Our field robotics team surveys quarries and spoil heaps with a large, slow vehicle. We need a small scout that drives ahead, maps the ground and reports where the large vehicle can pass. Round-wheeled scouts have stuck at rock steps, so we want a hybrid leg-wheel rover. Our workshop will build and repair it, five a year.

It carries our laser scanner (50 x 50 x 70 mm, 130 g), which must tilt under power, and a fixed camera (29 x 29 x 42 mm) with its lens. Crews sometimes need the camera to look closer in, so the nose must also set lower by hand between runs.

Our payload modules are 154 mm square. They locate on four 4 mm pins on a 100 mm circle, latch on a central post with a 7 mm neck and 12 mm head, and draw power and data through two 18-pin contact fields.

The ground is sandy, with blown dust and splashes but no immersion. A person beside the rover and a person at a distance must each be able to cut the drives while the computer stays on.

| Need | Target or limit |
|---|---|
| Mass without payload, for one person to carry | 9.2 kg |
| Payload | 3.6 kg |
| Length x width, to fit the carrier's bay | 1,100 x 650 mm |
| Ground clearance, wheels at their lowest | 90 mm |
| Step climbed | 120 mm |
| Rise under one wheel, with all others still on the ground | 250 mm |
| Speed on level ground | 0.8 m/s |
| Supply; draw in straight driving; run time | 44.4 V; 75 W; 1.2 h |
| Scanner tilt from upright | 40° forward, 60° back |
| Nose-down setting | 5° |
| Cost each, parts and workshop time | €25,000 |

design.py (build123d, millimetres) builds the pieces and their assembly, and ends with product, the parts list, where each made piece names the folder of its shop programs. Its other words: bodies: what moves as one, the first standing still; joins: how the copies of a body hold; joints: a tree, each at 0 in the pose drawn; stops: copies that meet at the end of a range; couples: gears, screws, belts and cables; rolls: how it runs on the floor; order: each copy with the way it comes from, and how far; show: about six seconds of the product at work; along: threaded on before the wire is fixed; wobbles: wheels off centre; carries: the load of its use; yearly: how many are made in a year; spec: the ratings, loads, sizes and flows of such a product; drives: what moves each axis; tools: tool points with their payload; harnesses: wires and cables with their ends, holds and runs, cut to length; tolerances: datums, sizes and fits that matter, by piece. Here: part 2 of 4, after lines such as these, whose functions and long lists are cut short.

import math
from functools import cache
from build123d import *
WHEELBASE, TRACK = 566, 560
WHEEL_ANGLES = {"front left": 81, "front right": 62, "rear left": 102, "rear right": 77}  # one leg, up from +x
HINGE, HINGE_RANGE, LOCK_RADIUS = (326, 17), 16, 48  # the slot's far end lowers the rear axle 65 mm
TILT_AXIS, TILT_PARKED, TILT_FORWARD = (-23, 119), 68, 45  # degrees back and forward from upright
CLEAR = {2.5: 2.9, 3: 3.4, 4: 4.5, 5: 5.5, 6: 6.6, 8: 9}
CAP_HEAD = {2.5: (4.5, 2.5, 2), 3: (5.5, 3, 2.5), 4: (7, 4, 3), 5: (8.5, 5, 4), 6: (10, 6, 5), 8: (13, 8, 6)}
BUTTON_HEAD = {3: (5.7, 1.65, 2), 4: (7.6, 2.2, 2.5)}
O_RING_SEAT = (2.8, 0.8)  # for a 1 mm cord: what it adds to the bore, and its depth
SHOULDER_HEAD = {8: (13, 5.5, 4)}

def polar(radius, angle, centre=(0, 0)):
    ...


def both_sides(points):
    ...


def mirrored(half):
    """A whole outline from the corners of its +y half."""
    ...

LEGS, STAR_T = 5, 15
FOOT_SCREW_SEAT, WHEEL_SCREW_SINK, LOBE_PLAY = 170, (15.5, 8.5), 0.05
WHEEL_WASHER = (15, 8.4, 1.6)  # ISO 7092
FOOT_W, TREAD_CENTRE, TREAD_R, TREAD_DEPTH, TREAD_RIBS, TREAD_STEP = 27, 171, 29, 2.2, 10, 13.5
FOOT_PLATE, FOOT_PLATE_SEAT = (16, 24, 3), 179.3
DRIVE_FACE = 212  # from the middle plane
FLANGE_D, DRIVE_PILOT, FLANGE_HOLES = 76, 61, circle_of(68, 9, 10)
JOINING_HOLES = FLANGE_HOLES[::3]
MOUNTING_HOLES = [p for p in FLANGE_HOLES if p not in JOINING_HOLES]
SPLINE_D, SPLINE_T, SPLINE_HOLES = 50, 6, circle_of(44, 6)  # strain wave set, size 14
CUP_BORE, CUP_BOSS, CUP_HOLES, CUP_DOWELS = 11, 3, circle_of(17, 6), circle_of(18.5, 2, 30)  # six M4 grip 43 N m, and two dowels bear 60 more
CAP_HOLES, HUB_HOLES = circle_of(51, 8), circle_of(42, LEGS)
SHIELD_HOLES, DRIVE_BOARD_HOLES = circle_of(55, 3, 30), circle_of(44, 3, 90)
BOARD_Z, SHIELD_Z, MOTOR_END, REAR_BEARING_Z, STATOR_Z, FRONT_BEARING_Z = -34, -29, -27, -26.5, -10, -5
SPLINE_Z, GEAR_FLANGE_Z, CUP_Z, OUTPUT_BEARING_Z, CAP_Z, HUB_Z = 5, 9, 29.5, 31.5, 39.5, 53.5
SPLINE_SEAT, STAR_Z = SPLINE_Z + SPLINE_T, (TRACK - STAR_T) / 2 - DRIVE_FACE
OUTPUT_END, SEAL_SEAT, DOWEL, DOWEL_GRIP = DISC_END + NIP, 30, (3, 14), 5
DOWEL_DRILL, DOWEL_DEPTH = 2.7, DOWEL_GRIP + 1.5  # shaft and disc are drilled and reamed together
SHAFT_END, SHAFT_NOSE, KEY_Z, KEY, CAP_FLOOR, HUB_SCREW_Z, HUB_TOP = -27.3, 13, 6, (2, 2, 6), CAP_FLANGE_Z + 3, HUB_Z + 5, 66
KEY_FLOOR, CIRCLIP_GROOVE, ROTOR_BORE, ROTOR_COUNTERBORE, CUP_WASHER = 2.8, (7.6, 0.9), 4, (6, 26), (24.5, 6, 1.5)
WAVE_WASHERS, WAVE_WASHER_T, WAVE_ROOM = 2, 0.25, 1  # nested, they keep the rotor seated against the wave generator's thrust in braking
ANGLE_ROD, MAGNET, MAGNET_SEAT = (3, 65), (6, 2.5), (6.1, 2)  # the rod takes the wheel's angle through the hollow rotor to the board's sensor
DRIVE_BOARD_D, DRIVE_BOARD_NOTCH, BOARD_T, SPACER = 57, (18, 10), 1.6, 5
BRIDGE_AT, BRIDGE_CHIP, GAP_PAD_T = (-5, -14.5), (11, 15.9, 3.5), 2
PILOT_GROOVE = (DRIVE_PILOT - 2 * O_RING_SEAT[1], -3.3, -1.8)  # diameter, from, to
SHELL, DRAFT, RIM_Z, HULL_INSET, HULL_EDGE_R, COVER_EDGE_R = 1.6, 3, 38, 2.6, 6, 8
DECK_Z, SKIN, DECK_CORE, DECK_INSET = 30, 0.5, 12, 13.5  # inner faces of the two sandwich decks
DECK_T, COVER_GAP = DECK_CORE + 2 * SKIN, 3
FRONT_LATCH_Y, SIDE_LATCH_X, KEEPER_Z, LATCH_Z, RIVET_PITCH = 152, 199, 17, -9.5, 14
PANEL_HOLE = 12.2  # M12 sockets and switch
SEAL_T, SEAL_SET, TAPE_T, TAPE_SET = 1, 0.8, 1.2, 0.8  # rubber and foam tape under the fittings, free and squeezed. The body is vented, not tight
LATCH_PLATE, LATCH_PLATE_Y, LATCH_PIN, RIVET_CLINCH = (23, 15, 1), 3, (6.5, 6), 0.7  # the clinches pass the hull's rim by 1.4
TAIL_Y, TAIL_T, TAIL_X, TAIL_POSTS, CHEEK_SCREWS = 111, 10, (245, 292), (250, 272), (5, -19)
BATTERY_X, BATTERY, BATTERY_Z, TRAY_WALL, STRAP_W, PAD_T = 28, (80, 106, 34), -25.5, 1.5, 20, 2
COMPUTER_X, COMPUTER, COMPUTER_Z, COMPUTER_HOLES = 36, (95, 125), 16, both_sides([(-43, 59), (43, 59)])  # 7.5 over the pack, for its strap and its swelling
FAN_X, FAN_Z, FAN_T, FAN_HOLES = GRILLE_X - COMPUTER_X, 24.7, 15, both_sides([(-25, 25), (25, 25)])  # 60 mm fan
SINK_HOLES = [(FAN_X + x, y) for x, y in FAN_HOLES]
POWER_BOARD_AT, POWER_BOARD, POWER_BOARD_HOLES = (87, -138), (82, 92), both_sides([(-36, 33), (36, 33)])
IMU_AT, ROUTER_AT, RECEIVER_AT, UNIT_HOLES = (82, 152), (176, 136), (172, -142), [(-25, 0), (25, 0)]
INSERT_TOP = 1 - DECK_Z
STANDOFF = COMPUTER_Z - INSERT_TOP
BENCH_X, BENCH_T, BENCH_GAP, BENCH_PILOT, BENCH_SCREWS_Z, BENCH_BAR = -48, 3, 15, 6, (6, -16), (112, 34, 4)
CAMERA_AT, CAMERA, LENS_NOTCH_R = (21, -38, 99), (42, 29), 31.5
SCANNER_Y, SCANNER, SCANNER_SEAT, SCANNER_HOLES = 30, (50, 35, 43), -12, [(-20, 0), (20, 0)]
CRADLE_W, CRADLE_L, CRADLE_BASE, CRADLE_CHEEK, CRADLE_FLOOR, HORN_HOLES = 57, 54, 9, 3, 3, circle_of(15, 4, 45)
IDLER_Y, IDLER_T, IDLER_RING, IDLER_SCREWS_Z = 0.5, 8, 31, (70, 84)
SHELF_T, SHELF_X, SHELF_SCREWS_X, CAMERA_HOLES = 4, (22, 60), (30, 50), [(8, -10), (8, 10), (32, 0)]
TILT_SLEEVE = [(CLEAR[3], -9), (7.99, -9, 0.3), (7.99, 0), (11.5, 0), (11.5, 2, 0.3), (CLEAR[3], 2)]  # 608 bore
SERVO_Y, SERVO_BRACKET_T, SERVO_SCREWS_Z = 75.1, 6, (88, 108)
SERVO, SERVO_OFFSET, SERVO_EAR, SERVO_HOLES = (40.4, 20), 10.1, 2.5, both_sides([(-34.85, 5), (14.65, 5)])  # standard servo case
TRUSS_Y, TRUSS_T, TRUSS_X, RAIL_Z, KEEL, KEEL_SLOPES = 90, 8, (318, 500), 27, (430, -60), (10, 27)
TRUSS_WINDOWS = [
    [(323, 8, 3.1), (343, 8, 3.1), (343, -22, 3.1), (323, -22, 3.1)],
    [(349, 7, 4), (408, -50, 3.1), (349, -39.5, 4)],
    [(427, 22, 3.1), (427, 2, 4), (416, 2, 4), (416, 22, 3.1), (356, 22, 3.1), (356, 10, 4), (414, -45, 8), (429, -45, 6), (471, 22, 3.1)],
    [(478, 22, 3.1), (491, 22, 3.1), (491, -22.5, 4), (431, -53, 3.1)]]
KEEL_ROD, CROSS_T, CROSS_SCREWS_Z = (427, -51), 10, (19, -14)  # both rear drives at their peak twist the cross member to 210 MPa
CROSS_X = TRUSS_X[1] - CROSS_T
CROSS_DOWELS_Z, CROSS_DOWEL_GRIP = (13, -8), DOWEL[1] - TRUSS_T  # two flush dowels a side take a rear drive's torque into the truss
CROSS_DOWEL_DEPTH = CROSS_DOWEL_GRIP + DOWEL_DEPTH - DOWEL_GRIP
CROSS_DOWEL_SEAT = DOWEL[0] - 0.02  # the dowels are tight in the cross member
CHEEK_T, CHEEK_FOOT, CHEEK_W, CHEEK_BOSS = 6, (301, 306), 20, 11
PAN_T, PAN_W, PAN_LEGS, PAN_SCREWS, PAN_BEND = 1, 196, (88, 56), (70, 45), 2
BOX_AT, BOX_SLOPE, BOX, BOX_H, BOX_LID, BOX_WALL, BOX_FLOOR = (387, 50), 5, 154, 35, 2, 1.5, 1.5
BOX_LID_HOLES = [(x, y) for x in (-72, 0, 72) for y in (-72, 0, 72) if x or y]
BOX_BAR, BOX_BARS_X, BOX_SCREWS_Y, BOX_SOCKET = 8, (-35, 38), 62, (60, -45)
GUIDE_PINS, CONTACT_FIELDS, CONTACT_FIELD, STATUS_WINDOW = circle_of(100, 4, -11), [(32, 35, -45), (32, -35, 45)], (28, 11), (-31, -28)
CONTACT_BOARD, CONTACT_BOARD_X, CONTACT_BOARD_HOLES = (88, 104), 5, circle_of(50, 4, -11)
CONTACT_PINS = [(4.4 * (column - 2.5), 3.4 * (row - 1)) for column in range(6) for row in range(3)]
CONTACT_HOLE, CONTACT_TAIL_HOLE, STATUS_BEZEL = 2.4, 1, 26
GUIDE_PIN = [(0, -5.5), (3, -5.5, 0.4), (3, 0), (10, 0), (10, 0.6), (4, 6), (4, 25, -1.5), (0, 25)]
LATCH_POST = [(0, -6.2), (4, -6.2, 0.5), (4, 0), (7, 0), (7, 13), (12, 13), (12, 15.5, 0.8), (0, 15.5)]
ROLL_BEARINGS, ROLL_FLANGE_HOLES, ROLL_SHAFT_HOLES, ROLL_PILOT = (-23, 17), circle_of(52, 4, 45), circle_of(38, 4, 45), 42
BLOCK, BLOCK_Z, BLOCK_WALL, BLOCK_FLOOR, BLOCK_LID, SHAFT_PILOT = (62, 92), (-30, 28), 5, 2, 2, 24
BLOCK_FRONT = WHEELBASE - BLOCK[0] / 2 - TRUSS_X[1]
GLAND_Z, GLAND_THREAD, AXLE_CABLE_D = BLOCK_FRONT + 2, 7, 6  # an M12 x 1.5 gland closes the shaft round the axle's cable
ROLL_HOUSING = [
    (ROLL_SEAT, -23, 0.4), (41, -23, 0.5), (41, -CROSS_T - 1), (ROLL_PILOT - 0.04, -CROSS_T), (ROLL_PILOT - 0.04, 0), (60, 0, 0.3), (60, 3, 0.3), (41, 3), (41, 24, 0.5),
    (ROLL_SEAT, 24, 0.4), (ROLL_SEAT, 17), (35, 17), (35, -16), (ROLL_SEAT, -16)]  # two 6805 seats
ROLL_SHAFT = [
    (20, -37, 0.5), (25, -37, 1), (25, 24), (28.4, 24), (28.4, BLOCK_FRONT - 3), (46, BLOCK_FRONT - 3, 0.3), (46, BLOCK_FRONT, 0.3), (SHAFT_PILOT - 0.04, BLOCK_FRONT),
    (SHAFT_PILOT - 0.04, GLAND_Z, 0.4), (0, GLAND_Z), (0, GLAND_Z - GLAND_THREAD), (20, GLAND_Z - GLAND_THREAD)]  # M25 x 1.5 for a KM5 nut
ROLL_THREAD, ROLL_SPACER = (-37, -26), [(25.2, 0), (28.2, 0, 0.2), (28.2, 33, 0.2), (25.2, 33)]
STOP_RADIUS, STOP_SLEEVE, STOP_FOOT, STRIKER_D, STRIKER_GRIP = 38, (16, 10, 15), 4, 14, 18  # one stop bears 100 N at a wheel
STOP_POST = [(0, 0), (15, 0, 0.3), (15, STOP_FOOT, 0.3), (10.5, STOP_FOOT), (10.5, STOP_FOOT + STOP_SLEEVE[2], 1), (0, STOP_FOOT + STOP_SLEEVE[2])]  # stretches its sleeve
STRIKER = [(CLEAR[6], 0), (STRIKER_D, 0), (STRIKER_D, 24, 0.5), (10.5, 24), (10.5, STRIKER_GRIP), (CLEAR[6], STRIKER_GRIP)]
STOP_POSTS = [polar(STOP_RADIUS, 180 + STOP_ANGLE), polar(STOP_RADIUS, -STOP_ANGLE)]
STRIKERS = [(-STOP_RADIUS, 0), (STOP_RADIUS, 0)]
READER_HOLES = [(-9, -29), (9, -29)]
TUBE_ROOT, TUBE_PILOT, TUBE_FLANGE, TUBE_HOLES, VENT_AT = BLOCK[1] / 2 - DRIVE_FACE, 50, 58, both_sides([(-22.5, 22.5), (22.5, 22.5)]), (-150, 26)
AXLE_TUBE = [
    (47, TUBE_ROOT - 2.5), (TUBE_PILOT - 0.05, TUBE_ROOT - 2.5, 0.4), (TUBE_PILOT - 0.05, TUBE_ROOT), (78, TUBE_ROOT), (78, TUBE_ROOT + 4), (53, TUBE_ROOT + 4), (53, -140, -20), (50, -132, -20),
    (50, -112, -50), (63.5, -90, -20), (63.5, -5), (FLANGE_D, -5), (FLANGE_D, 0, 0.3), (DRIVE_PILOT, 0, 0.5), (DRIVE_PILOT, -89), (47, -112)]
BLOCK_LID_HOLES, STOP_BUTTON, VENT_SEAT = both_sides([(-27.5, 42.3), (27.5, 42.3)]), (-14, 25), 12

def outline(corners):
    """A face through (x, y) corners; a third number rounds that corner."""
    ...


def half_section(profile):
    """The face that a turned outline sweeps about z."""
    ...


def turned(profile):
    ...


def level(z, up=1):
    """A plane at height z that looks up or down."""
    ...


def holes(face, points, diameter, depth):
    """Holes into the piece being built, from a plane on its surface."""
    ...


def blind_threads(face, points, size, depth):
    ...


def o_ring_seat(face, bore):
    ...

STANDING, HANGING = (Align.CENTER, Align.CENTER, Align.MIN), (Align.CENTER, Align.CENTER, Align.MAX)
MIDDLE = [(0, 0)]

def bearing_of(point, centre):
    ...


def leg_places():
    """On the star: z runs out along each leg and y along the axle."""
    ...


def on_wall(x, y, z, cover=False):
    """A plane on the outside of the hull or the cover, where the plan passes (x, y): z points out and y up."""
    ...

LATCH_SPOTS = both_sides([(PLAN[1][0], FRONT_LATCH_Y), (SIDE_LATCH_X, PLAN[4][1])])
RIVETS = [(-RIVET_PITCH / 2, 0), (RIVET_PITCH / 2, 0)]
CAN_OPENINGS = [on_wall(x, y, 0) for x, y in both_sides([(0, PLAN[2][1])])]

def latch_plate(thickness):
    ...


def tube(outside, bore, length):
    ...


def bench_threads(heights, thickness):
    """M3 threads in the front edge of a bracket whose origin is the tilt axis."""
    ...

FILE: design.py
def make_servo_bracket():
    front = BENCH_X - TILT_AXIS[0]
    with BuildPart() as bracket:
        with BuildSketch():
            add(outline([(front, -40), (14, -40, 4), (14, 20, 4), (-14, 20, 4), (front, -4)]))
            with Locations((0, -SERVO_OFFSET)):
                RectangleRounded(SERVO[1] + 1.2, SERVO[0] + 1.2, 2.6, mode=Mode.SUBTRACT)
        extrude(amount=SERVO_BRACKET_T)
        holes(level(SERVO_BRACKET_T), [(y, x) for x, y in SERVO_HOLES], 4, SERVO_BRACKET_T)
        bench_threads(SERVO_SCREWS_Z, SERVO_BRACKET_T)
    return bracket.part


def make_camera_shelf():
    with BuildPart() as shelf:
        left, right = -CAMERA[1] / 2, IDLER_Y - CAMERA_AT[1]
        front, back = (x - CAMERA_AT[0] for x in SHELF_X)
        extrude(outline([(front, left, 2), (back, left, 2), (back, right + 1, 2), (front, right + 1, 2)]), SHELF_T)
        holes(level(SHELF_T), CAMERA_HOLES + [(x - CAMERA_AT[0], right - IDLER_T / 2) for x in SHELF_SCREWS_X], CLEAR[3], SHELF_T)
    return shelf.part


def make_cradle():
    bottom = SCANNER_SEAT - CRADLE_BASE
    with BuildPart() as cradle:
        with BuildSketch(Plane.XZ):
            half = [(CRADLE_L / 2, bottom), (CRADLE_L / 2, SCANNER_SEAT), (16, SCANNER_SEAT, 4), (10, 11, 7)]
            add(outline(half + [(-x, *rest) for x, *rest in half[::-1]]))
        extrude(amount=CRADLE_W / 2, both=True)
        with Locations((0, 0, SCANNER_SEAT)):
            Box(CRADLE_L, CRADLE_W - 2 * CRADLE_CHEEK, CRADLE_L, align=STANDING, mode=Mode.SUBTRACT)
        with Locations(*[(0, y, bottom) for y in (-17, 0, 17)]):  # grooves between the cooling ribs
            Box(CRADLE_L, 12, CRADLE_BASE - CRADLE_FLOOR, align=STANDING, mode=Mode.SUBTRACT)
        holes(level(SCANNER_SEAT), SCANNER_HOLES, CLEAR[3], CRADLE_BASE)
        holes(Plane.XZ.offset(CRADLE_W / 2), MIDDLE, 3, CRADLE_CHEEK)
        holes(Plane.ZX.offset(CRADLE_W / 2), HORN_HOLES, 2.5, CRADLE_CHEEK)
    return cradle.part


def make_tilt_sleeve():
    return turned(TILT_SLEEVE)


# ---------------------------------------------------------------- rear frame

BOX_PLACE = Pos(BOX_AT[0], 0, BOX_AT[1]) * Rot(0, BOX_SLOPE, 0)
BAR_PLACES = [BOX_PLACE * Pos(x, 0, -BOX_H - BOX_BAR / 2) for x in BOX_BARS_X]
TRUSS_SCREWS = [(p.position.X, p.position.Z) for p in BAR_PLACES] + [KEEL_ROD] + [(CROSS_X + CROSS_T / 2, z) for z in CROSS_SCREWS_Z]
TRUSS_DOWELS = [(CROSS_X + CROSS_T / 2, z) for z in CROSS_DOWELS_Z]
LOCK_BOLT = polar(LOCK_RADIUS, -90, HINGE)
HOLD_HOLE = polar(LOCK_RADIUS, -91 - HINGE_RANGE)  # from the pivot; in the lowest setting it looks into the slot's empty end, 0.2 off its wall
CONTACT_SPOTS = [polar(math.hypot(*p), bearing_of(p, (0, 0)) + angle, (x, y)) for x, y, angle in CONTACT_FIELDS for p in CONTACT_PINS]


def make_hinge_cheek():
    """The origin lies midway between pivot and lock screw, on the face that meets the truss."""
    front, back, ear = CHEEK_FOOT[0] - HINGE[0], CHEEK_FOOT[1] - HINGE[0], LOCK_RADIUS / 2
    studs = [(z - HINGE[1] + ear, TAIL_Y - TRUSS_Y - TRUSS_T) for z in CHEEK_SCREWS]
    with BuildPart() as cheek:
        extrude(outline(mirrored([(front, ear + 9), (9, ear + 9, 8), (9, ear - 9, 6), (-6, 7, 6)])), CHEEK_T)
        extrude(outline(mirrored([(front, ear - 4), (back, ear - 4)])), CHEEK_W)
        with BuildSketch(Plane.YZ.offset(front)):  # two bosses pass the hull and bear on the tail block
            with Locations(*studs):
                Circle(CHEEK_BOSS / 2)
        extrude(amount=TAIL_X[1] - CHEEK_FOOT[0])
        holes(Plane.YZ.offset(back), studs, CLEAR[5], CHEEK_FOOT[1] - TAIL_X[1])
        holes(level(CHEEK_T), both_sides([(0, ear)]), 8, CHEEK_T)  # ISO 7379 shoulders
        holes(level(CHEEK_T), both_sides([(HOLD_HOLE[0], HOLD_HOLE[1] + ear)]), 6, CHEEK_T)  # M6: the lower one holds the nose down, the upper one parks its screw
    return cheek.part


def make_truss():
    """The origin is the hinge's pivot."""
    ends = [KEEL[1] + abs(x - KEEL[0]) * math.tan(math.radians(a)) for x, a in zip(TRUSS_X, KEEL_SLOPES)]
    shift = Pos(-HINGE[0], -HINGE[1])
    face = Plane(shift * Pos(0, 0, TRUSS_T))
    with BuildPart() as truss:
        with BuildSketch(Plane(shift)):
            add(outline([(TRUSS_X[0], RAIL_Z, 3), (TRUSS_X[0], ends[0], 5), (*KEEL, 10), (TRUSS_X[1], ends[1]), (TRUSS_X[1], RAIL_Z)]))
            for window in TRUSS_WINDOWS:
                add(outline(window), mode=Mode.SUBTRACT)
            with BuildLine(mode=Mode.PRIVATE) as swing:
                CenterArc(HINGE, LOCK_RADIUS, -90, HINGE_RANGE)
            SlotArc(swing.wire(), 8.06, mode=Mode.SUBTRACT)  # its ends are the hinge's stops
        extrude(amount=TRUSS_T)
        holes(face, [HINGE], 6, TRUSS_T)
        holes(face, TRUSS_SCREWS, CLEAR[4], TRUSS_T)
        holes(face, TRUSS_DOWELS, DOWEL[0], TRUSS_T)
        for x, z, angle in pan_screws():
            holes(Plane((x - HINGE[0], z - HINGE[1], TRUSS_T / 2), z_dir=(*polar(1, angle), 0)), MIDDLE, 3, 8)
    return truss.part


def pan_screws():
    """(x, z, direction of the head) on the two lower chords."""
    return [(*polar(PAN_SCREWS[0], 180 - KEEL_SLOPES[0], KEEL), 270 - KEEL_SLOPES[0]), (*polar(PAN_SCREWS[1], KEEL_SLOPES[1], KEEL), 270 + KEEL_SLOPES[1])]


def make_belly_pan():
    """The origin is the keel line."""
    ways = (180 - KEEL_SLOPES[0], KEEL_SLOPES[1])
    tips = [polar(leg, way) for leg, way in zip(PAN_LEGS, ways)]
    under = polar(PAN_T / math.cos(math.radians(sum(KEEL_SLOPES) / 2)), 180 + sum(ways) / 2)
    with BuildPart() as pan:
        with BuildSketch(Plane.XZ):
            add(outline([tips[0], (0, 0, PAN_BEND), tips[1], polar(PAN_T, ways[1] - 90, tips[1]), (*under, PAN_BEND + PAN_T), polar(PAN_T, ways[0] + 90, tips[0])]))
        extrude(amount=PAN_W / 2, both=True)
        for x, z, angle in pan_screws():
            out = polar(1, angle)
            holes(Plane((x - KEEL[0], 0, z - KEEL[1]), (0, 1, 0), (out[0], 0, out[1])).offset(1), [(side * (TRUSS_Y + TRUSS_T / 2), 0) for side in (-1, 1)], CLEAR[3], 2)
    return pan.part


def cross_member_end(side):
    return Plane((side * TRUSS_Y, 0, -CROSS_T / 2), (0, 1, 0), (side, 0, 0))


def make_cross_member():
    """Built along the roll axis: z = 0 is its rear face."""
    half = [(30, -41, 8), (46, -22, 8), (TRUSS_Y, -22), (TRUSS_Y, RAIL_Z), (26, RAIL_Z, 8), (14, 32, 8)]
    with BuildPart() as member:
        with BuildSketch():
            add(outline(half + [(-x, *rest) for x, *rest in half[::-1]]))
            for side in (-1, 1):
                add(outline([(side * 30, 23, 3.1), (side * 71, 23, 3.1), (side * 30, -15, 3.1)]), mode=Mode.SUBTRACT)
                add(outline([(side * 33, -18, 3.1), (side * 77, -18, 3.1), (side * 77, 22, 3.1)]), mode=Mode.SUBTRACT)
        extrude(amount=-CROSS_T)
        holes(level(0), MIDDLE, ROLL_PILOT, CROSS_T)
        holes(level(0), ROLL_FLANGE_HOLES, 4, CROSS_T)
        holes(level(0), STOP_POSTS, CLEAR[6], CROSS_T)
        holes(level(0), READER_HOLES, 3, CROSS_T)
        for side in (-1, 1):
            butt, dowels = cross_member_end(side), [(z, 0) for z in CROSS_DOWELS_Z]
            blind_threads(butt, [(z, 0) for z in CROSS_SCREWS_Z], 4, 9.5)
            holes(butt, dowels, CROSS_DOWEL_SEAT, CROSS_DOWEL_GRIP)
            holes(butt, dowels, DOWEL_DRILL, CROSS_DOWEL_DEPTH)  # room under the reamer
    return member.part


def make_box_bar():
    with BuildPart() as bar:
        Box(BOX_BAR, 2 * TRUSS_Y, BOX_BAR)
        holes(level(BOX_BAR / 2), both_sides([(0, BOX_SCREWS_Y)]), 3, BOX_BAR)
        for end in (Plane.XZ, Plane.ZX):
            blind_threads(end.offset(TRUSS_Y), MIDDLE, 4, 9.5)
    return bar.part


def make_keel_rod():
    with BuildPart() as rod:
        Cylinder(BOX_BAR / 2, 2 * TRUSS_Y, rotation=(90, 0, 0))
        for end in (Plane.XZ, Plane.ZX):
            blind_threads(end.offset(TRUSS_Y), MIDDLE, 4, 9.5)
    return rod.part


def make_payload_box():
    """The origin is the middle of the lid's top face."""
    with BuildPart() as box:
        with BuildSketch(level(-BOX_H)):
            RectangleRounded(BOX, BOX, 2)
        extrude(amount=BOX_H - BOX_LID)
        with BuildSketch(level(BOX_FLOOR - BOX_H)) as room:
            Rectangle(BOX - 2 * BOX_WALL, BOX - 2 * BOX_WALL)
            with Locations(*[(x + math.copysign(2, x) * bool(x), y + math.copysign(2, y) * bool(y)) for x, y in BOX_LID_HOLES]):
                Circle(6, mode=Mode.SUBTRACT)  # bosses for the lid's screws
            fillet(room.vertices().filter_by(lambda v: max(abs(v.X), abs(v.Y)) > BOX / 2 - BOX_WALL - 0.01), 6.5)
        extrude(amount=BOX_H, mode=Mode.SUBTRACT)
        blind_threads(level(-BOX_LID), BOX_LID_HOLES, 3, 7)
        holes(level(BOX_FLOOR - BOX_H), both_sides([(x, BOX_SCREWS_Y) for x in BOX_BARS_X]), CLEAR[3], BOX_FLOOR)
        holes(level(BOX_FLOOR - BOX_H), [BOX_SOCKET], PANEL_HOLE, BOX_FLOOR)
    return box.part


def make_payload_lid():
    with BuildPart() as lid:
        with BuildSketch():
            RectangleRounded(BOX, BOX, 2)
        extrude(amount=BOX_LID)
        holes(level(BOX_LID), CONTACT_SPOTS, CONTACT_HOLE, BOX_LID)
        holes(level(BOX_LID), BOX_LID_HOLES + CONTACT_BOARD_HOLES + GUIDE_PINS, CLEAR[3], BOX_LID)
        holes(level(BOX_LID), MIDDLE, CLEAR[4], BOX_LID)
        holes(level(BOX_LID), [STATUS_WINDOW], STATUS_BEZEL + 0.1, BOX_LID)
    return lid.part


def make_guide_pin():
    return turned(GUIDE_PIN)


def make_latch_post():
    return turned(LATCH_POST)


def make_contact_board():
    with BuildPart() as board:
        with BuildSketch():
            with Locations((CONTACT_BOARD_X, 0)):
                RectangleRounded(*CONTACT_BOARD, 3)
        extrude(amount=BOARD_T)
        holes(level(BOARD_T), CONTACT_BOARD_HOLES, 3.2, BOARD_T)
        holes(level(BOARD_T), CONTACT_SPOTS, CONTACT_TAIL_HOLE, BOARD_T)
    return board.part


# ---------------------------------------------------------------- roll joint and rear axle

def make_roll_housing():
    with BuildPart() as housing:
        revolve(half_section(ROLL_HOUSING), Axis.Z)
        holes(level(3), ROLL_FLANGE_HOLES, CLEAR[4], 3)
    return housing.part


def make_roll_shaft():  # its bare seat takes the steel rings with corrosion-inhibiting paste; its degreased thread takes the nut with thread locker
    with BuildPart() as shaft:
        revolve(half_section(ROLL_SHAFT), Axis.Z)
        holes(level(BLOCK_FRONT), ROLL_SHAFT_HOLES, CLEAR[4], 3)
        holes(level(GLAND_Z), MIDDLE, 12, GLAND_THREAD)
    return shaft.part


def make_roll_spacer():
    return turned(ROLL_SPACER)


def make_stop_post():
    with BuildPart() as post:
        revolve(half_section(STOP_POST), Axis.Z)
        blind_threads(level(0, -1), MIDDLE, 6, 11.5)
    return post.part


def make_striker():
    return turned(STRIKER)


def make_stop_sleeve():
    return tube(*STOP_SLEEVE)

def make_axle_block():
    front = Plane((-BLOCK[0] / 2, 0, 0), (0, 1, 0), (-1, 0, 0))
    with BuildPart() as block:
        with BuildSketch(level(BLOCK_Z[0])):
            RectangleRounded(*BLOCK, 2)
        extrude(amount=BLOCK_Z[1] - BLOCK_Z[0])
        with BuildSketch(level(BLOCK_Z[0] + BLOCK_FLOOR)):
            add(outline(mirrored([(BLOCK_WALL - BLOCK[0] / 2, BLOCK[1] / 2 - BLOCK_WALL, 8.2), (BLOCK[0] / 2 - 2, BLOCK[1] / 2 - BLOCK_WALL, 8.2)])))
        extrude(amount=BLOCK_Z[1] - BLOCK_Z[0], mode=Mode.SUBTRACT)
        for side in (Plane.XZ, Plane.ZX):
            holes(side.offset(BLOCK[1] / 2), MIDDLE, TUBE_PILOT, 12)
            o_ring_seat(side.offset(BLOCK[1] / 2), TUBE_PILOT)
            holes(side.offset(BLOCK[1] / 2), TUBE_HOLES, 4, 12)
        holes(front, MIDDLE, SHAFT_PILOT, BLOCK_WALL)
        o_ring_seat(front, SHAFT_PILOT)
        holes(front, ROLL_SHAFT_HOLES, 4, BLOCK_WALL)
        holes(front, STRIKERS, 6, 12)
        holes(level(BLOCK_Z[1]), BLOCK_LID_HOLES, 3, 12)
    return block.part


def make_axle_lid():
    with BuildPart() as lid:
        with BuildSketch():
            RectangleRounded(BLOCK[0], BLOCK[1] - 0.4, 2)
        extrude(amount=BLOCK_LID)
        holes(level(BLOCK_LID), BLOCK_LID_HOLES, 3.2, BLOCK_LID)
        holes(level(BLOCK_LID), [STOP_BUTTON], 16.2, BLOCK_LID)  # IEC 60947-5-1, 16 mm
    return lid.part


def make_axle_gasket():
    with BuildPart() as gasket:
        with BuildSketch():
            RectangleRounded(BLOCK[0], BLOCK[1] - 0.4, 2)
            RectangleRounded(BLOCK[0] - 2 * BLOCK_WALL, BLOCK[1] - 2 * BLOCK_WALL, 8, mode=Mode.SUBTRACT)
        extrude(amount=TAPE_T)
        holes(level(TAPE_T), BLOCK_LID_HOLES, 3.2, TAPE_T)
    return gasket.part


def make_axle_tube():
    with BuildPart() as axle:
        revolve(half_section(AXLE_TUBE), Axis.Z)
        with BuildSketch(level(TUBE_ROOT)):
            Circle(FLANGE_D)
            RectangleRounded(TUBE_FLANGE, TUBE_FLANGE, 6.5, mode=Mode.SUBTRACT)
        extrude(amount=4, mode=Mode.SUBTRACT)
        holes(level(TUBE_ROOT + 4), TUBE_HOLES, CLEAR[4], 4)
        holes(level(0), MOUNTING_HOLES, 3, 5)
        vent = Plane((0, VENT_AT[1], VENT_AT[0]), z_dir=(0, 1, 0))
        holes(vent.offset(2), MIDDLE, VENT_SEAT, 2)
        holes(vent, MIDDLE, 6, 5)
    return axle.part


# ---------------------------------------------------------------- bought: fasteners and machine elements

def key_socket(top, across_flats, depth):
    with BuildSketch(level(top), mode=Mode.PRIVATE) as hexagon:
        RegularPolygon(across_flats / 2, 6, major_radius=False)
    extrude(hexagon.sketch, -depth, mode=Mode.SUBTRACT)


def make_cap_screw(size, length):
    head, height, key = CAP_HEAD[size]
    with BuildPart() as screw:
        revolve(half_section([(0, -length), (size, -length, size / 10), (size, 0), (head, 0), (head, height, size / 12), (0, height)]), Axis.Z)
        key_socket(height, key, 0.55 * height)
    return screw.part


def make_button_screw(size, length):
    head, height, key = BUTTON_HEAD[size]
    with BuildPart() as screw:
        revolve(half_section([(0, -length), (size, -length, size / 10), (size, 0), (head, 0), (head, 0.2 * height), (0.8 * head, 0.7 * height), (size, height), (0, height)]), Axis.Z)
        key_socket(height, key, 0.65 * height)
    return screw.part


def make_shoulder_screw(shoulder, length, size, thread):
    head, height, key = SHOULDER_HEAD[shoulder]
    with BuildPart() as screw:
        revolve(half_section([(0, -length - thread), (size, -length - thread, 0.5), (size, -length), (shoulder - 0.03, -length), (shoulder - 0.03, 0),
                              (head, 0), (head, height, 0.5), (0, height)]), Axis.Z)
        key_socket(height, key, 0.55 * height)
    return screw.part


def hexagon(across_flats, bore, height):
    with BuildPart() as nut:
        with BuildSketch():
            RegularPolygon(across_flats / 2, 6, major_radius=False)
            Circle(bore / 2, mode=Mode.SUBTRACT)
        extrude(amount=height)
    return nut.part


def make_nylon_nut():
    with BuildPart() as nut:
        add(hexagon(10, 6, 5.2))
        revolve(half_section([(6, 5.2), (9.4, 5.2), (8, 7), (6, 7)]), Axis.Z)
    return nut.part


def make_standoff():
    with BuildPart() as standoff:
        with BuildSketch():
            RegularPolygon(2.75, 6, major_radius=False)
        extrude(amount=STANDOFF)
        Cylinder(1.5, 6, align=HANGING)
        holes(level(STANDOFF), MIDDLE, 3, 8)
    return standoff.part


def make_rivet():
    grip = SHELL + SEAL_T + LATCH_PLATE[2]
    return turned([(0, 1 - grip), (2, 1 - grip), (2, -grip - RIVET_CLINCH), (5, -grip - RIVET_CLINCH, -0.5), (5, -grip), (3, -grip), (3, 0), (6, 0), (6, 1.2, -1), (0, 1.2)])


def bearing_ring(bore, outside, width):
    return turned([(bore, 0, 0.2), (outside, 0, 0.2), (outside, width, 0.2), (bore, width, 0.2)])


def make_crossed_roller_outer():
    return turned([(33.2, 0), (41, 0, 0.4), (41, 8, 0.4), (33.2, 8), (33.2, 6.1), (37.4, 4), (33.2, 1.9)])


def make_crossed_roller_inner():  # the rollers are drawn as one ridge
    return turned([(25, 0, 0.4), (32.2, 0), (32.2, 1.9), (32.7, 1.9), (36.9, 4), (32.7, 6.1), (32.2, 6.1), (32.2, 8), (25, 8, 0.4)])


def make_shaft_seal():  # drawn as fitted: its rubber rim is 0.2 larger when free
    return turned([(39.2, 0), (40, 0.7), (40, 6.3), (39.2, 7), (37.4, 7), (37.4, 2), (33.6, 2), (33.6, 3.9), (34.8, 4.6), (33.6, 6.6), (32.6, 6.6), (SEAL_SEAT, 5), (32.4, 2), (32.5, 0)])


def make_o_ring(bore):
    with BuildPart() as ring:
        Torus((bore + 1) / 2, 0.5)
    return ring.part


def make_wave_washer():  # drawn as fitted
    wave = (WAVE_ROOM - WAVE_WASHERS * WAVE_WASHER_T) / 2
    edges = [Edge.make_spline([(*polar(d / 2, a), wave + wave * math.cos(math.radians(3 * a))) for a in range(0, 360, 10)], periodic=True) for d in (15.3, 18.6)]
    with BuildPart() as washer:
        extrude(Face.make_surface_from_curves(*edges), amount=WAVE_WASHER_T, dir=(0, 0, 1))
    return washer.part


def make_key():
    with BuildPart() as key:
        with BuildSketch():
            SlotOverall(KEY[2], KEY[0])
        extrude(amount=KEY[1])
    return key.part


def make_circlip():
    with BuildPart() as clip:
        with BuildSketch():
            with Locations((-0.3, 0)):
                Circle(5)
            with Locations(*both_sides([(5.3, 1.9)])):
                Circle(1.4)
                Circle(0.6, mode=Mode.SUBTRACT)
            Circle(CIRCLIP_GROOVE[0] / 2, mode=Mode.SUBTRACT)
            Rectangle(8, 1.4, align=(Align.MIN, Align.CENTER), mode=Mode.SUBTRACT)
        extrude(amount=0.8)
    return clip.part


def make_cable_gland():  # body, seal and dome nut as one
    with BuildPart() as gland:
        revolve(half_section([(7, -GLAND_THREAD), (12, -GLAND_THREAD, 0.5), (12, 0), (15, 0), (15, 1), (12.5, 1), (12.5, 9), (14.5, 9), (14.5, 19, -3),
                              (AXLE_CABLE_D, 19), (AXLE_CABLE_D, 12), (7, 12)]), Axis.Z)
        with Locations((0, 0, 1), (0, 0, 9)):
            add(hexagon(15, 12, 4))
    return gland.part


def disc(diameter, thickness):
    return turned([(0, 0), (diameter, 0, 0.2), (diameter, thickness, 0.2), (0, thickness)])


def make_locknut():
    with BuildPart() as nut:
        revolve(half_section([(25, 0), (32, 0), (38, 1.7), (38, 7, 0.4), (25, 7)]), Axis.Z)
        with PolarLocations(19, 4):
            Box(4, 5, 14, mode=Mode.SUBTRACT)
    return nut.part


# ---------------------------------------------------------------- bought: motor, gear set and servo

def make_circular_spline():
    with BuildPart() as ring:
        revolve(half_section([(35.6, 0), (SPLINE_D, 0, 0.3), (SPLINE_D, SPLINE_T, 0.3), (35.6, SPLINE_T)]), Axis.Z)
        holes(level(SPLINE_T), SPLINE_HOLES, 3.5, SPLINE_T)
    return ring.part


def make_flexspline():
    with BuildPart() as cup:
        revolve(half_section([(CUP_BORE, 0, 0.3), (23, 0), (23, -0.5), (32, -0.5), (34.9, -2), (34.9, -18), (35.3, -18.5), (35.3, -24.5), (34, -24.5), (34, -2.2),
                              (31.5, -1), (23, -1), (23, -CUP_BOSS), (CUP_BORE, -CUP_BOSS)]), Axis.Z)
        holes(level(0), CUP_HOLES, CLEAR[4], CUP_BOSS)
        holes(level(0), CUP_DOWELS, DOWEL[0], CUP_BOSS)
    return cup.part


def make_wave_generator():  # cam, bearing and self-centring hub as one
    with BuildPart() as plug:
        revolve(half_section([(8, -4), (14.6, -4), (14.6, 0.3), (27, 0.3), (27, 1.5), (31, 1.5), (31, 0.3), (33.8, 0.3), (33.8, 6), (8, 6)]), Axis.Z)
        Box(5, KEY[0], 20, align=(Align.MIN, Align.CENTER, Align.CENTER), mode=Mode.SUBTRACT)
    return plug.part


def make_stator():
    with BuildPart() as stator:
        revolve(half_section([(35, 0), (37.6, 0), (37.6, 4, 1.2), (46.8, 4, 1.2), (46.8, 0), (50, 0), (50, -8), (46.8, -8), (46.8, -12, 1.2), (37.6, -12, 1.2), (37.6, -8), (35, -8)]), Axis.Z)
        revolve(Rot(0, 0, 140) * half_section([(36, -12), (46, -12), (46, -14.5), (36, -14.5)]), Axis.Z, 80)  # Hall sensor board
    return stator.part


def make_servo_case():
    with BuildPart() as case:
        with BuildSketch(level(-26.7)):
            with Locations((-SERVO_OFFSET, 0)):
                RectangleRounded(*SERVO, 2)
        extrude(amount=36.7)
        with BuildSketch():
            with Locations((-SERVO_OFFSET, 0)):
                RectangleRounded(56, SERVO[1], 1.6)
        extrude(amount=SERVO_EAR)
        holes(level(SERVO_EAR), SERVO_HOLES, 4.4, SERVO_EAR)
        Cylinder(5, 11.6, align=STANDING)
        holes(level(11.6), MIDDLE, 6, 6)
    return case.part


def make_servo_horn():
    with BuildPart() as horn:
        revolve(half_section([(5.9, 12.1), (8.5, 12.1), (8.5, 14.6), (20, 14.6), (20, 16.6), (3.2, 16.6), (3.2, 15.4), (5.9, 15.4)]), Axis.Z)
        holes(level(16.6), HORN_HOLES, CLEAR[2.5], 2)
    return horn.part


# ---------------------------------------------------------------- bought: sensors and electrics

def make_bridge_chip():
    with BuildPart() as chip:
        Box(*BRIDGE_CHIP, align=STANDING)
        Box(14.2, 11.4, 0.3, align=STANDING)  # the two rows of leads
    return chip.part


def make_gap_pad():
    with BuildPart() as pad:
        Box(*BRIDGE_CHIP[:2], GAP_PAD_T, align=STANDING)
    return pad.part


def make_scanner():
    side, base, window = SCANNER
    with BuildPart() as scanner:
        with BuildSketch():
            RectangleRounded(side, side, 2.5)
        extrude(amount=base)
        chamfer(scanner.edges().group_by(Axis.Z)[-1], 1)
        revolve(half_section([(0, base), (window + 2, base), (window, 2 * base - 4), (window + 1, 2 * base - 4), (window + 1, 2 * base, -2), (0, 2 * base)]), Axis.Z)
        with Locations((-side / 2, 0, 20)):  # display panel
            Box(1, 30, 22, mode=Mode.SUBTRACT)
        holes(level(0, -1), SCANNER_HOLES, 3, 7)
    return scanner.part


def make_camera():
    """Along z from the body's rear face to the C mount."""
    length, side = CAMERA
    with BuildPart() as camera:
        with BuildSketch():
            RectangleRounded(side, side, 1.5)
        extrude(amount=-length)
        with BuildSketch(level(-4), level(4 - length)):  # seams of the end caps
            Rectangle(2 * side, 2 * side)
            RectangleRounded(side - 0.6, side - 0.6, 1.2, mode=Mode.SUBTRACT)
        extrude(amount=0.2, both=True, mode=Mode.SUBTRACT)
        Cylinder(14, 13, align=STANDING)
        holes(level(13), MIDDLE, 25.4, 6)
        holes(level(-length, -1), MIDDLE, 9, 6)
        holes(Plane.XZ.offset(side / 2), [(y, -x) for x, y in CAMERA_HOLES], 3, 5.5)
    return camera.part


def make_lens():
    grips = [p for z in (22, 27, 33, 38) for p in ((40, z), (38.6, z), (38.6, z + 1), (40, z + 1))]
    return turned([(0, -4), (25.4, -4), (25.4, 0), (41, 0, 0.8), (41, 4), (39, 4), (39, 5), (43, 5, 0.5), (43, 18, 0.5), (40, 18), *grips,
                   (40, 45), (58, 54), (58, 64, 0.6), (53, 64), (50, 59), (0, 62)])  # C mount, 1"-32


def make_camera_plug():
    return turned([(0, -6), (9, -6), (9, 0), (12.5, 0), (12.5, 18, 0.8), (9, 18), (9, 22), (8.5, 34), (0, 34)])


def make_battery():
    with BuildPart() as battery:
        Box(*BATTERY, align=STANDING)
        fillet(battery.edges(), 3)
    return battery.part


def make_battery_strap():
    low, high = 0.4 - DECK_Z - BATTERY_Z, BATTERY[2] + 1
    with BuildPart() as strap:
        with BuildSketch(Plane.XZ):
            with Locations((0, (low + high) / 2)):
                RectangleRounded(BATTERY[0] + 2 * TRAY_WALL + 2.4, high - low, 1.2)
                RectangleRounded(BATTERY[0] + 2 * TRAY_WALL + 0.4, high - low - 2, 0.2, mode=Mode.SUBTRACT)
        extrude(amount=STRAP_W / 2, both=True)
    return strap.part


COMPUTER_PORTS = {"camera": (-26, -1), "fan": (4, -1), "supply": (28, -1), "scanner": (-28, 1), "servo": (-12, 1), "imu": (8, 1), "router": (28, 1)}  # x and side
PORT_Z = BOARD_T + 4


def make_computer():
    with BuildPart() as computer:
        with BuildSketch():
            RectangleRounded(*COMPUTER, 3)
        extrude(amount=BOARD_T)
        with Locations((0, 0, BOARD_T)):
            with GridLocations(70, 0, 2, 1):
                Box(6, 66, 5, align=STANDING)
        with Locations((0, 0, BOARD_T + 5)):
            Box(COMPUTER[0], COMPUTER[0], 2, align=STANDING)  # COM Express compact module
        with Locations(*[(x, side * (COMPUTER[1] / 2 - 4), BOARD_T) for x, side in COMPUTER_PORTS.values()]):
            Box(14, 8, 8, align=STANDING)
        holes(level(BOARD_T), COMPUTER_HOLES, 3.2, BOARD_T)
    return computer.part


def make_heat_sink():
    foot = BOARD_T + 7
    with BuildPart() as sink:
        with Locations((0, 0, foot)):
            Box(80, 76, 3, align=STANDING)
            with GridLocations(0, 6.2, 1, 13):
                Box(80, 1, FAN_Z - foot, align=STANDING)
            with Locations(*SINK_HOLES):
                Box(7, 7, FAN_Z - foot, align=STANDING)
        holes(level(FAN_Z), SINK_HOLES, 3, 8)
    return sink.part


def make_fan():
    with BuildPart() as fan:
        with BuildSketch():
            RectangleRounded(60, 60, 4)
            Circle(28.5, mode=Mode.SUBTRACT)
        extrude(amount=FAN_T)
        Cylinder(14.5, 14.5, align=STANDING)
        with PolarLocations(21.5, 3):
            Box(16, 3.8, 2.4, align=STANDING)
        with Locations((0, 0, 8.5)):
            with PolarLocations(19.5, 7):
                Box(14, 15, 0.9, rotation=(40, 0, 0))
        holes(level(FAN_T), FAN_HOLES, 3.4, FAN_T)
    return fan.part


def flanged_unit(width, height):
    """A cased unit with a screw flange at each end."""
    with BuildPart() as unit:
        with BuildSketch():
            RectangleRounded(57, width, 3)
        extrude(amount=3)
        with BuildSketch():
            RectangleRounded(42, width, 3)
        extrude(amount=height)
        holes(level(3), UNIT_HOLES, 3.2, 3)
    return unit.part


def panel_socket(thread, flange, bore, depth):
    return turned([(0, -depth), (thread, -depth, 0.5), (thread, 0), (flange, 0), (flange, 1.5), (flange - 3.5, 4), (bore, 4), (bore, 4 - bore), (0, 4 - bore)])


def make_main_switch():
    with BuildPart() as switch:
        revolve(half_section([(0, -16), (12, -16, 0.5), (12, 0), (19, 0), (19, 3, 0.8), (0, 3)]), Axis.Z)
        with BuildSketch(level(3)):
            SlotOverall(17, 6, rotation=90)
        extrude(amount=7)
    return switch.part


def make_antenna_socket():
    with BuildPart() as socket:
        revolve(half_section([(0, -9), (6.35, -9), (6.35, 0), (16, 0), (16, 1), (6.35, 1), (6.35, 11), (0, 11)]), Axis.Z)  # SMA, 1/4"-36
        with BuildSketch(level(1)):
            RegularPolygon(4, 6, major_radius=False)
        extrude(amount=3)
    return socket.part


def antenna(length, lean, tip):
    """A whip on a knuckle, leaning out from the hull."""
    with BuildPart() as aerial:
        revolve(half_section([(6.35, 0), (10, 0, 0.5), (10, 18), (0, 18), (0, 6), (6.35, 6)]), Axis.Z)
        with Locations(Location((0, 0, 20), (lean - 90, 0, 0))):
            add(turned([(0, -8), (13, -8, -4), (13, 30), *tip, (tip[-1][0] - 0.6, length, -1.5), (0, length)]))
    return aerial.part


def make_short_antenna():
    rings = [p for z in (36, 38.5, 41) for p in ((12.6, z), (11.8, z), (11.8, z + 0.8), (12.6, z + 0.8))]
    return antenna(112, 22, [*rings, (6.6, 100)])


def make_long_antenna():
    return antenna(165, 4, [(12, 70), (7, 122), (4.6, 130)])


PLUG_KNEE, PLUG_TAIL, ELBOW_KNEE, ELBOW_TAIL = 34, 34, 16, 22


def make_angled_plug():
    rings = [p for z in range(7, 25, 4) for p in ((15, z), (14, z), (14, z + 1), (15, z + 1))]
    with BuildPart() as plug:
        revolve(half_section([(0, -9), (9, -9), (9, 0), (14, 0), (15, 3), *rings, (15, 26), (13, 26), (13, 27), (15.5, 27), (15.5, PLUG_KNEE + 7, 1.5), (0, PLUG_KNEE + 7)]), Axis.Z)
        with Locations(Location((0, 0, PLUG_KNEE), (0, 90, 0))):
            add(turned([(0, 0), (11, 0), (11, 11), (13, 11), (13, 16), (12, 16), (12, 17), (14.5, 17), (14.5, PLUG_TAIL, 1.5), (0, PLUG_TAIL)]))
    return plug.part


def make_elbow_plug():
    with BuildPart() as plug:
        with BuildLine(Plane.XZ) as path:
            FilletPolyline((0, 0), (0, ELBOW_KNEE), (ELBOW_TAIL, ELBOW_KNEE), radius=10)
        with BuildSketch():
            Circle(8)
        sweep(path=path.line)
        Cylinder(4.5, 9, align=HANGING)
    return plug.part


def make_latch_keeper():
    with BuildPart() as keeper:
        add(latch_plate(LATCH_PLATE[2]))
        with Locations((0, *LATCH_PIN)):
            Box(3, 7, 10)
            Cylinder(2, 16, rotation=(0, 90, 0))
            with GridLocations(14.6, 0, 2, 1):
                Cylinder(3.2, 1.4, rotation=(0, 90, 0))
    return keeper.part


def latch_places(spot):
    """Of the foot on the hull, the keeper on the cover, and the rubber between them."""
    wall = on_wall(*spot, LATCH_Z).offset(SEAL_T).location
    return wall * Rot(0, 0, 180), on_wall(*spot, KEEPER_Z, True).offset(SEAL_T).location, wall * Pos(0, -LATCH_PIN[0])


def make_latch():
    """A rubber draw latch as it is stretched: an open eye on the foot's pin, another on the keeper's, and a grip."""
    *brackets, own = latch_places(LATCH_SPOTS[0])
    foot, keeper = (own.inverse() * place for place in brackets)
    eye = (keeper * Pos(0, *LATCH_PIN)).position
    with BuildPart() as latch:
        with BuildSketch(Plane.YZ):
            add(outline([(-5, 1.4), (5, 1.4), (5, 7, 2), (eye.Y, eye.Z - 1), (eye.Y, eye.Z + 4), (4, 13), (-8, 15, 6), (-15, 23, 1.5), (-20, 20, 1.5), (-12, 8, 4), (-5, 6)]))
            with Locations((eye.Y, eye.Z), (eye.Y / 2, 9)):
                Circle(4.6)
            with Locations((0, LATCH_PIN[1]), (eye.Y, eye.Z)):
                Rectangle(3, 6, align=(Align.CENTER, Align.MAX), mode=Mode.SUBTRACT)
        extrude(amount=4, both=True)
        with Locations((0, -1, 10)):
            Cylinder(5, 8.4, rotation=(0, 90, 0))
        for place in (foot, keeper):
            add(place * make_latch_keeper(), mode=Mode.SUBTRACT)
    return latch.part


def make_grommet():
    return turned([(12, -SHELL - 2, -0.9), (17, -SHELL - 2), (18.4, -SHELL), (16, -SHELL), (16, 0), (20, 0), (20, 2, -0.9), (12, 2, -0.9)])


def make_tie_mount():
    with BuildPart() as mount:
        Box(12.5, 12.5, 1.2, align=STANDING)
        Box(8, 4, 4, align=STANDING)
        with Locations((0, 0, 1.2)):
            Box(4, 4, 1.6, align=STANDING, mode=Mode.SUBTRACT)
    return mount.part


def make_contact_field():
    with BuildPart() as field:
        with BuildSketch():
            RectangleRounded(*CONTACT_FIELD, 1)
        extrude(amount=SPACER)
        with Locations(*CONTACT_PINS):
            Cylinder(CONTACT_HOLE / 2 - 0.15, SPACER + BOX_LID, align=STANDING)  # insulating collar
            Cylinder(0.7, SPACER + BOX_LID + 3.5, align=STANDING)
            Cylinder(CONTACT_TAIL_HOLE / 2 - 0.15, BOARD_T + 1, align=HANGING)
    return field.part


def make_status_window():
    return turned([(0, 0), (STATUS_BEZEL, 0), (STATUS_BEZEL, BOX_LID, 0.3), (15, BOX_LID), (15, BOX_LID - 0.4), (14, BOX_LID - 0.4), (14, BOX_LID), (0, BOX_LID)])


def make_encoder_ring():
    return turned([(25.05, 0), (28.4, 0), (28.4, 0.8), (38, 0.8), (38, 5), (25.05, 5)])


def make_encoder_reader():
    with BuildPart() as reader:
        extrude(outline([(-13, -33, 2), (13, -33, 2), (13, -25, 2), (-13, -25, 2)]), 3)
        extrude(outline([(-5, -33), (5, -33), (5, -21.5), (-5, -21.5)]), 19)
        extrude(level(14) * outline([(-5, -22), (5, -22), (5, -19.5), (-5, -19.5)]), 4)
        holes(level(3), READER_HOLES, 3.2, 3)
    return reader.part


def make_stop_button():
    with BuildPart() as body:
        revolve(half_section([(0, -26), (15, -26), (15, -10), (16, -10), (16, 0), (20, 0), (20, 11, 0.5), (13.3, 11), (13.3, 0), (0, 0)]), Axis.Z)
        with Locations((-4, 0, -26), (4, 0, -26)):
            Box(0.5, 2.8, 4, align=HANGING)
    return body.part


def make_stop_head():
    return turned([(0, 4), (13.1, 4), (13.1, 15.2), (20.3, 15.2), (20.3, 10.5), (23.5, 10.5, -0.5), (23.5, 21, -2.5), (0, 21)])


def make_vent():
    return turned([(0, -4), (6, -4), (6, 0), (11, 0), (11, 4), (17, 4, 0.5), (17, 11, -1.5), (3, 11), (2, 15), (5, 17), (0, 17)])


# ---------------------------------------------------------------- stance

def hub_height(angle):
    """Height of an axle over the floor, from the lowest tread rib of its wheel."""
    ribs = [polar(TREAD_R, k * TREAD_STEP / 2, (TREAD_CENTRE, 0)) for k in range(1 - TREAD_RIBS, TREAD_RIBS, 2)]
    return -min(polar(math.hypot(*p), bearing_of(p, (0, 0)) + angle + a)[1] for p in ribs for a in range(0, 360, 360 // LEGS))


def axle_stance(end, pitch):
    left, right = (hub_height(WHEEL_ANGLES[f"{end} {side}"] - pitch) for side in ("left", "right"))
    lean = math.atan((right - left) / TRACK)
    return (left + right) / 2 * math.cos(lean) + FOOT_W / 2 * abs(math.sin(lean)), math.degrees(lean)


BODY_PITCH = 0
for _ in range(4):
    (FRONT_HEIGHT, FRONT_LEAN), (REAR_HEIGHT, REAR_LEAN) = axle_stance("front", BODY_PITCH), axle_stance("rear", BODY_PITCH)
    BODY_PITCH = math.degrees(math.asin((FRONT_HEIGHT - REAR_HEIGHT) / WHEELBASE))
CHASSIS = Pos(0, 0, FRONT_HEIGHT) * Rot(0, BODY_PITCH, 0) * Rot(FRONT_LEAN, 0, 0)
AXLE = Pos(WHEELBASE, 0, 0) * Rot(REAR_LEAN - FRONT_LEAN, 0, 0)
HEAD = Pos(TILT_AXIS[0], SCANNER_Y, TILT_AXIS[1]) * Rot(0, TILT_PARKED, 0)


# ---------------------------------------------------------------- places, joins and order of assembly
#
# The legs shake everything, so all screws and plain nuts go in with medium thread locker. Joins name it where a screw lies on a turning axis.

PLACES, BODIES, JOINS, ORDER, WHERE = {}, {}, [], [], {}
UP, OVER = (0, 0, 160), Rot(0, 180, 0)


def facing(x, y, z, way):
    """A place whose z points along a level direction, with y up."""
    return Plane((x, y, z), Vector(0, 0, 1).cross(Vector(way)), way).location


def point(x, y, z, frame=Location()):
    return [round(v, 3) for v in (CHASSIS * frame * Pos(x, y, z)).position]


def way(x, y, z, frame=Location()):
    return [round(v, 6) for v in (CHASSIS * frame * Pos(x, y, z)).position - (CHASSIS * frame).position]


def at_each(frame, points, z=0, turn=Location()):
    return [frame * Pos(x, y, z) * turn for x, y in points]


def copies(piece, body, *places):
    names = []
    for place in places:
        PLACES.setdefault(piece, []).append(CHASSIS * place)
        names.append(f"{piece}-{len(PLACES[piece])}")
        WHERE[names[-1]] = place
    BODIES.setdefault(body, []).extend(names)
    return names


def put(steps, names, *moves):
    """One step. Moves run from the place outward: a number along the first copy's own z, a vector in the chassis frame."""
    path = [way(*move) if isinstance(move, tuple) else way(0, 0, move, WHERE[names[0]]) for move in moves]
    length = math.hypot(*path[0])
    steps.append({"put": names, "path": path} if len(path) > 1 else {"put": names, "from": [v / length for v in path[0]], "travel": round(length)})


def fit(steps, piece, body, places, *moves, to=None, by="glue"):
    """Places copies and puts them in, those that come the same way in one step."""
    names = copies(piece, body, *(places if isinstance(places, list) else [places]))
    alike = {}
    for name in names:
        alike.setdefault(tuple(round(v, 3) for v in way(0, 0, 1, WHERE[name])), []).append(name)
    for group in alike.values():
        put(steps, group, *moves) if moves else steps.append({"put": group})
    JOINS.extend([name, other, by] for name in names for other in ([to] if isinstance(to, str) else to or []))
    return names[0]


def group(steps, name, inner, *moves, frame=Location()):
    WHERE["@" + name] = frame
    steps.append({"group": name, "steps": inner})
    put(steps, ["@" + name], *moves)


def bearing(steps, kind, place, move, housing_body, shaft_body):
    rings = copies(f"{kind} outer ring", housing_body, place) + copies(f"{kind} inner ring", shaft_body, place)
    put(steps, rings, move)
    return rings


def drive_frame(name):
    side = -1 if "left" in name else 1
    return (AXLE if "rear" in name else Location()) * facing(0, side * DRIVE_FACE, 0, (0, side, 0))


def wheel_frame(name):
    return drive_frame(name) * Rot(0, 0, WHEEL_ANGLES[name] if "left" in name else 180 - WHEEL_ANGLES[name])


def add_flange_screws(steps, piece, body, frame, points):
    """They come in from the side, behind the seal cap."""
    for x, y in points:
        fit(steps, piece, body, frame * Pos(x, y, GEAR_FLANGE_Z), 16, tuple((frame * Pos(x, y)).position - frame.position))


def add_drive(steps, name, fixed):
    frame, turning, wheel, spinning = drive_frame(name), wheel_frame(name), f"{name} wheel", f"{name} rotor"
    z = lambda height: frame * Pos(0, 0, height)
    out = lambda height: turning * Pos(0, 0, height)
    rotor, motor, sensor, board, drive = [], [], [], [], []

    shaft = fit(rotor, "Rotor shaft", spinning, frame)
    fit(rotor, "Motor rotor", spinning, z(STATOR_Z - 10), -40, to=shaft)
    front = bearing(rotor, "Rotor bearing", z(FRONT_BEARING_Z), 30, fixed, spinning)
    rear = bearing(rotor, "Rotor bearing", z(REAR_BEARING_Z), -30, fixed, spinning)
    fit(rotor, "Key", spinning, frame * Pos(KEY_FLOOR, 0, KEY_Z) * Rot(0, 90, 0), 30)
    JOINS.extend([[front[1], shaft, "press"], [rear[1], shaft, "press"]])

    # A mandrel in its bore guides the rotor past the stator. Both outer rings slide in, and the wave washers seat them
    housing = fit(motor, "Motor housing", fixed, frame)
    fit(motor, "Motor stator", fixed, z(STATOR_Z), -50, to=housing)
    group(motor, f"{name} rotor", rotor, -70, frame=frame)
    for k in range(WAVE_WASHERS):
        fit(motor, "Wave washer", fixed, z(REAR_BEARING_Z - WAVE_ROOM + (WAVE_WASHERS - 1 - k) * WAVE_WASHER_T), -20)
    fit(motor, "End shield", fixed, frame, -30)
    fit(motor, "Cap screw M2.5x6", fixed, at_each(frame, SHIELD_HOLES, SHIELD_Z, OVER), 30)
    fit(motor, "Wave generator", spinning, z(SPLINE_Z), 30)
    fit(motor, "Circlip", spinning, z(SPLINE_SEAT), 20)
    fit(motor, "Housing O ring", fixed, z(SPLINE_Z + O_RING_SEAT[1] / 2), 30)
    fit(motor, "Pilot O ring", fixed, z(sum(PILOT_GROOVE[1:]) / 2), -40)

    # The two splines mesh in the gear housing first; the motor follows, turned slowly as its generator enters the cup
    washer_z, rod_end = CUP_Z - CUP_BOSS - CUP_WASHER[2], OUTPUT_END - ANGLE_ROD[1]
    fit(drive, "Gear housing", fixed, frame)
    bearing(drive, "Output bearing", z(OUTPUT_BEARING_Z), 30, fixed, wheel)
    fit(drive, "Cap O ring", fixed, z(CAP_Z - O_RING_SEAT[1] / 2), 20)
    cap = fit(drive, "Seal cap", fixed, frame, 30)
    fit(drive, "Cap screw M3x10", fixed, at_each(frame, CAP_HOLES, CAP_FLOOR), 30)  # crosswise to 0.7 N m, as the cap bears on the ring alone
    fit(drive, "Shaft seal", fixed, z(CAP_Z + 8) * OVER, -30, to=cap, by="press")
    output = fit(drive, "Output shaft", wheel, turning, 50)
    fit(drive, "Cup dowel", wheel, at_each(turning, CUP_DOWELS, OUTPUT_END + DOWEL_GRIP, OVER), 50, to=output, by="press")
    clamp = fit(drive, "Clamp disc", wheel, turning, -50)
    fit(drive, "Flexspline", wheel, out(CUP_Z), -50)
    fit(drive, "Cup washer", wheel, out(washer_z), -50)
    fit(drive, "Cup screw", wheel, at_each(turning, CUP_HOLES, washer_z, OVER), 50)
    fit(drive, "Circular spline", fixed, z(SPLINE_Z), -30)
    fit(drive, "Gear screw", fixed, at_each(frame, SPLINE_HOLES, SPLINE_Z, OVER), 30)
    group(drive, f"{name} motor", motor, -40, frame=frame)
    add_flange_screws(drive, "Cap screw M3x8", fixed, frame, JOINING_HOLES)

    rod = fit(sensor, "Angle rod", wheel, out(rod_end), to=clamp)  # weak retaining compound, so that it pulls out for service
    cup = fit(sensor, "Magnet cup", wheel, out(rod_end), -20, to=rod)
    fit(sensor, "Encoder magnet", wheel, out(rod_end - MAGNET[1]), -20, to=cup)
    group(drive, f"{name} angle rod", sensor, -80, frame=frame)
    carrier = fit(board, "Drive board", fixed, z(BOARD_Z - BOARD_T))
    chip = fit(board, "Bridge chip", fixed, frame * Pos(*BRIDGE_AT, BOARD_Z), 20, to=carrier, by="solder")
    fit(board, "Gap pad", fixed, frame * Pos(*BRIDGE_AT, BOARD_Z + BRIDGE_CHIP[2]), 20, to=chip)
    fit(drive, "Spacer M2.5x5", fixed, at_each(frame, DRIVE_BOARD_HOLES, BOARD_Z), -20)
    group(drive, f"{name} board", board, -30, frame=frame)
    fit(drive, "Cap screw M2.5x10", fixed, at_each(frame, DRIVE_BOARD_HOLES, BOARD_Z - BOARD_T, OVER), 30)

    group(steps, f"{name} drive", drive, 80, frame=frame)
    add_flange_screws(steps, "Cap screw M3x14", fixed, frame, MOUNTING_HOLES)

def add_wheel(name):
    frame, body, steps = wheel_frame(name), f"{name} wheel", []
    fit(ORDER, "Wheel hub", body, frame, 30)
    fit(ORDER, "Cap screw M3x10", body, at_each(frame, HUB_HOLES, HUB_SCREW_Z), 30)
    fit(steps, "Wheel star", body, frame * Pos(0, 0, STAR_Z))
    for leg in (frame * Pos(0, 0, STAR_Z) * leg for leg in leg_places()):
        outward = tuple((leg * Pos(0, 40, 0)).position - leg.position)
        fit(steps, "Foot", body, leg * Plane((0, 0, FOOT_PLATE_SEAT), (0, 0, 1), (0, 1, 0)).location, tuple((leg * Pos(0, 0, 40)).position - leg.position))
        fit(steps, "Foot plate", body, leg * Pos(0, 0, FOOT_PLATE_SEAT), outward)
        fit(steps, "Cap screw M3x12", body, leg * Pos(0, 0, FOOT_SCREW_SEAT) * OVER, 20, outward)
    group(ORDER, body, steps, 40, frame=frame)
    seat = frame * Pos(0, 0, STAR_Z + STAR_T - WHEEL_SCREW_SINK[1])
    fit(ORDER, "Wheel washer", body, seat, 40)
    fit(ORDER, "Cap screw M8x25", body, seat * Pos(0, 0, WHEEL_WASHER[2]), 50, to=[copy for copy in BODIES[body] if copy.startswith("Output shaft")])


def add_deck(steps, which, frame, inserts):
    """A sandwich deck: frame lies on its inner face, with z pointing into the body."""
    low = -DECK_Z - DECK_T if which == "Lower" else DECK_Z
    under = fit(steps, f"{which} skin", FRONT, Pos(0, 0, low))
    core = fit(steps, f"{which} core", FRONT, Pos(0, 0, low + SKIN), 30, to=under)
    over = fit(steps, f"{which} skin", FRONT, Pos(0, 0, low + SKIN + DECK_CORE), 30, to=core)
    for piece, points in inserts:
        fit(steps, piece, FRONT, [Pos(x, y) * frame for x, y in points], 30, to=[core, over if which == "Lower" else under])
    return over


def add_socket(steps, piece, size, body, place, wall, *moves):
    nut = f"Panel nut {size}"
    fit(steps, f"Sealing washer {size}", body, place, 40)
    fit(steps, piece, body, place * Pos(0, 0, SEAL_SET), 40)
    fit(steps, nut, body, place * Pos(0, 0, -wall) * OVER, *moves)


def add_riveted(steps, piece, places):
    for place in places:
        fit(steps, "Keeper pad", FRONT, place * Pos(0, 0, -SEAL_T), 40)
        fit(steps, piece, FRONT, place, 40)
        fit(steps, "Rivet", FRONT, at_each(place, RIVETS, LATCH_PLATE[2]), 40)


FRONT, FRAME, REAR, TILT = "front body", "rear frame", "rear axle", "scanner"
BODIES[FRONT] = []
POWER_PLACE, COMPUTER_PLACE = Pos(*POWER_BOARD_AT, INSERT_TOP + SPACER), Pos(COMPUTER_X, 0, COMPUTER_Z)
FAN_PLACE = COMPUTER_PLACE * Pos(FAN_X, 0, FAN_Z)
TIE_MOUNTS = {"near": (95, -46, 90), "far": (95, 46, 90), "arm": (210, -122, 0), "router": (102, 110, 30), "left": (12, -84, 0), "right": (28, 82, 0)}  # x, y, direction

# Hull, and the lower deck with the blocks that stand on it. Hull and cover are riveted while they are bare
LATCH_FEET, LATCH_KEEPERS, LATCHES = zip(*map(latch_places, LATCH_SPOTS))
fit(ORDER, "Hull", FRONT, Location())
add_riveted(ORDER, "Latch foot", LATCH_FEET)
fit(ORDER, "Can gasket", FRONT, [face.offset(-SHELL).location * OVER for face in CAN_OPENINGS], 20, UP, to="Hull-1")
chassis, tail = [], []
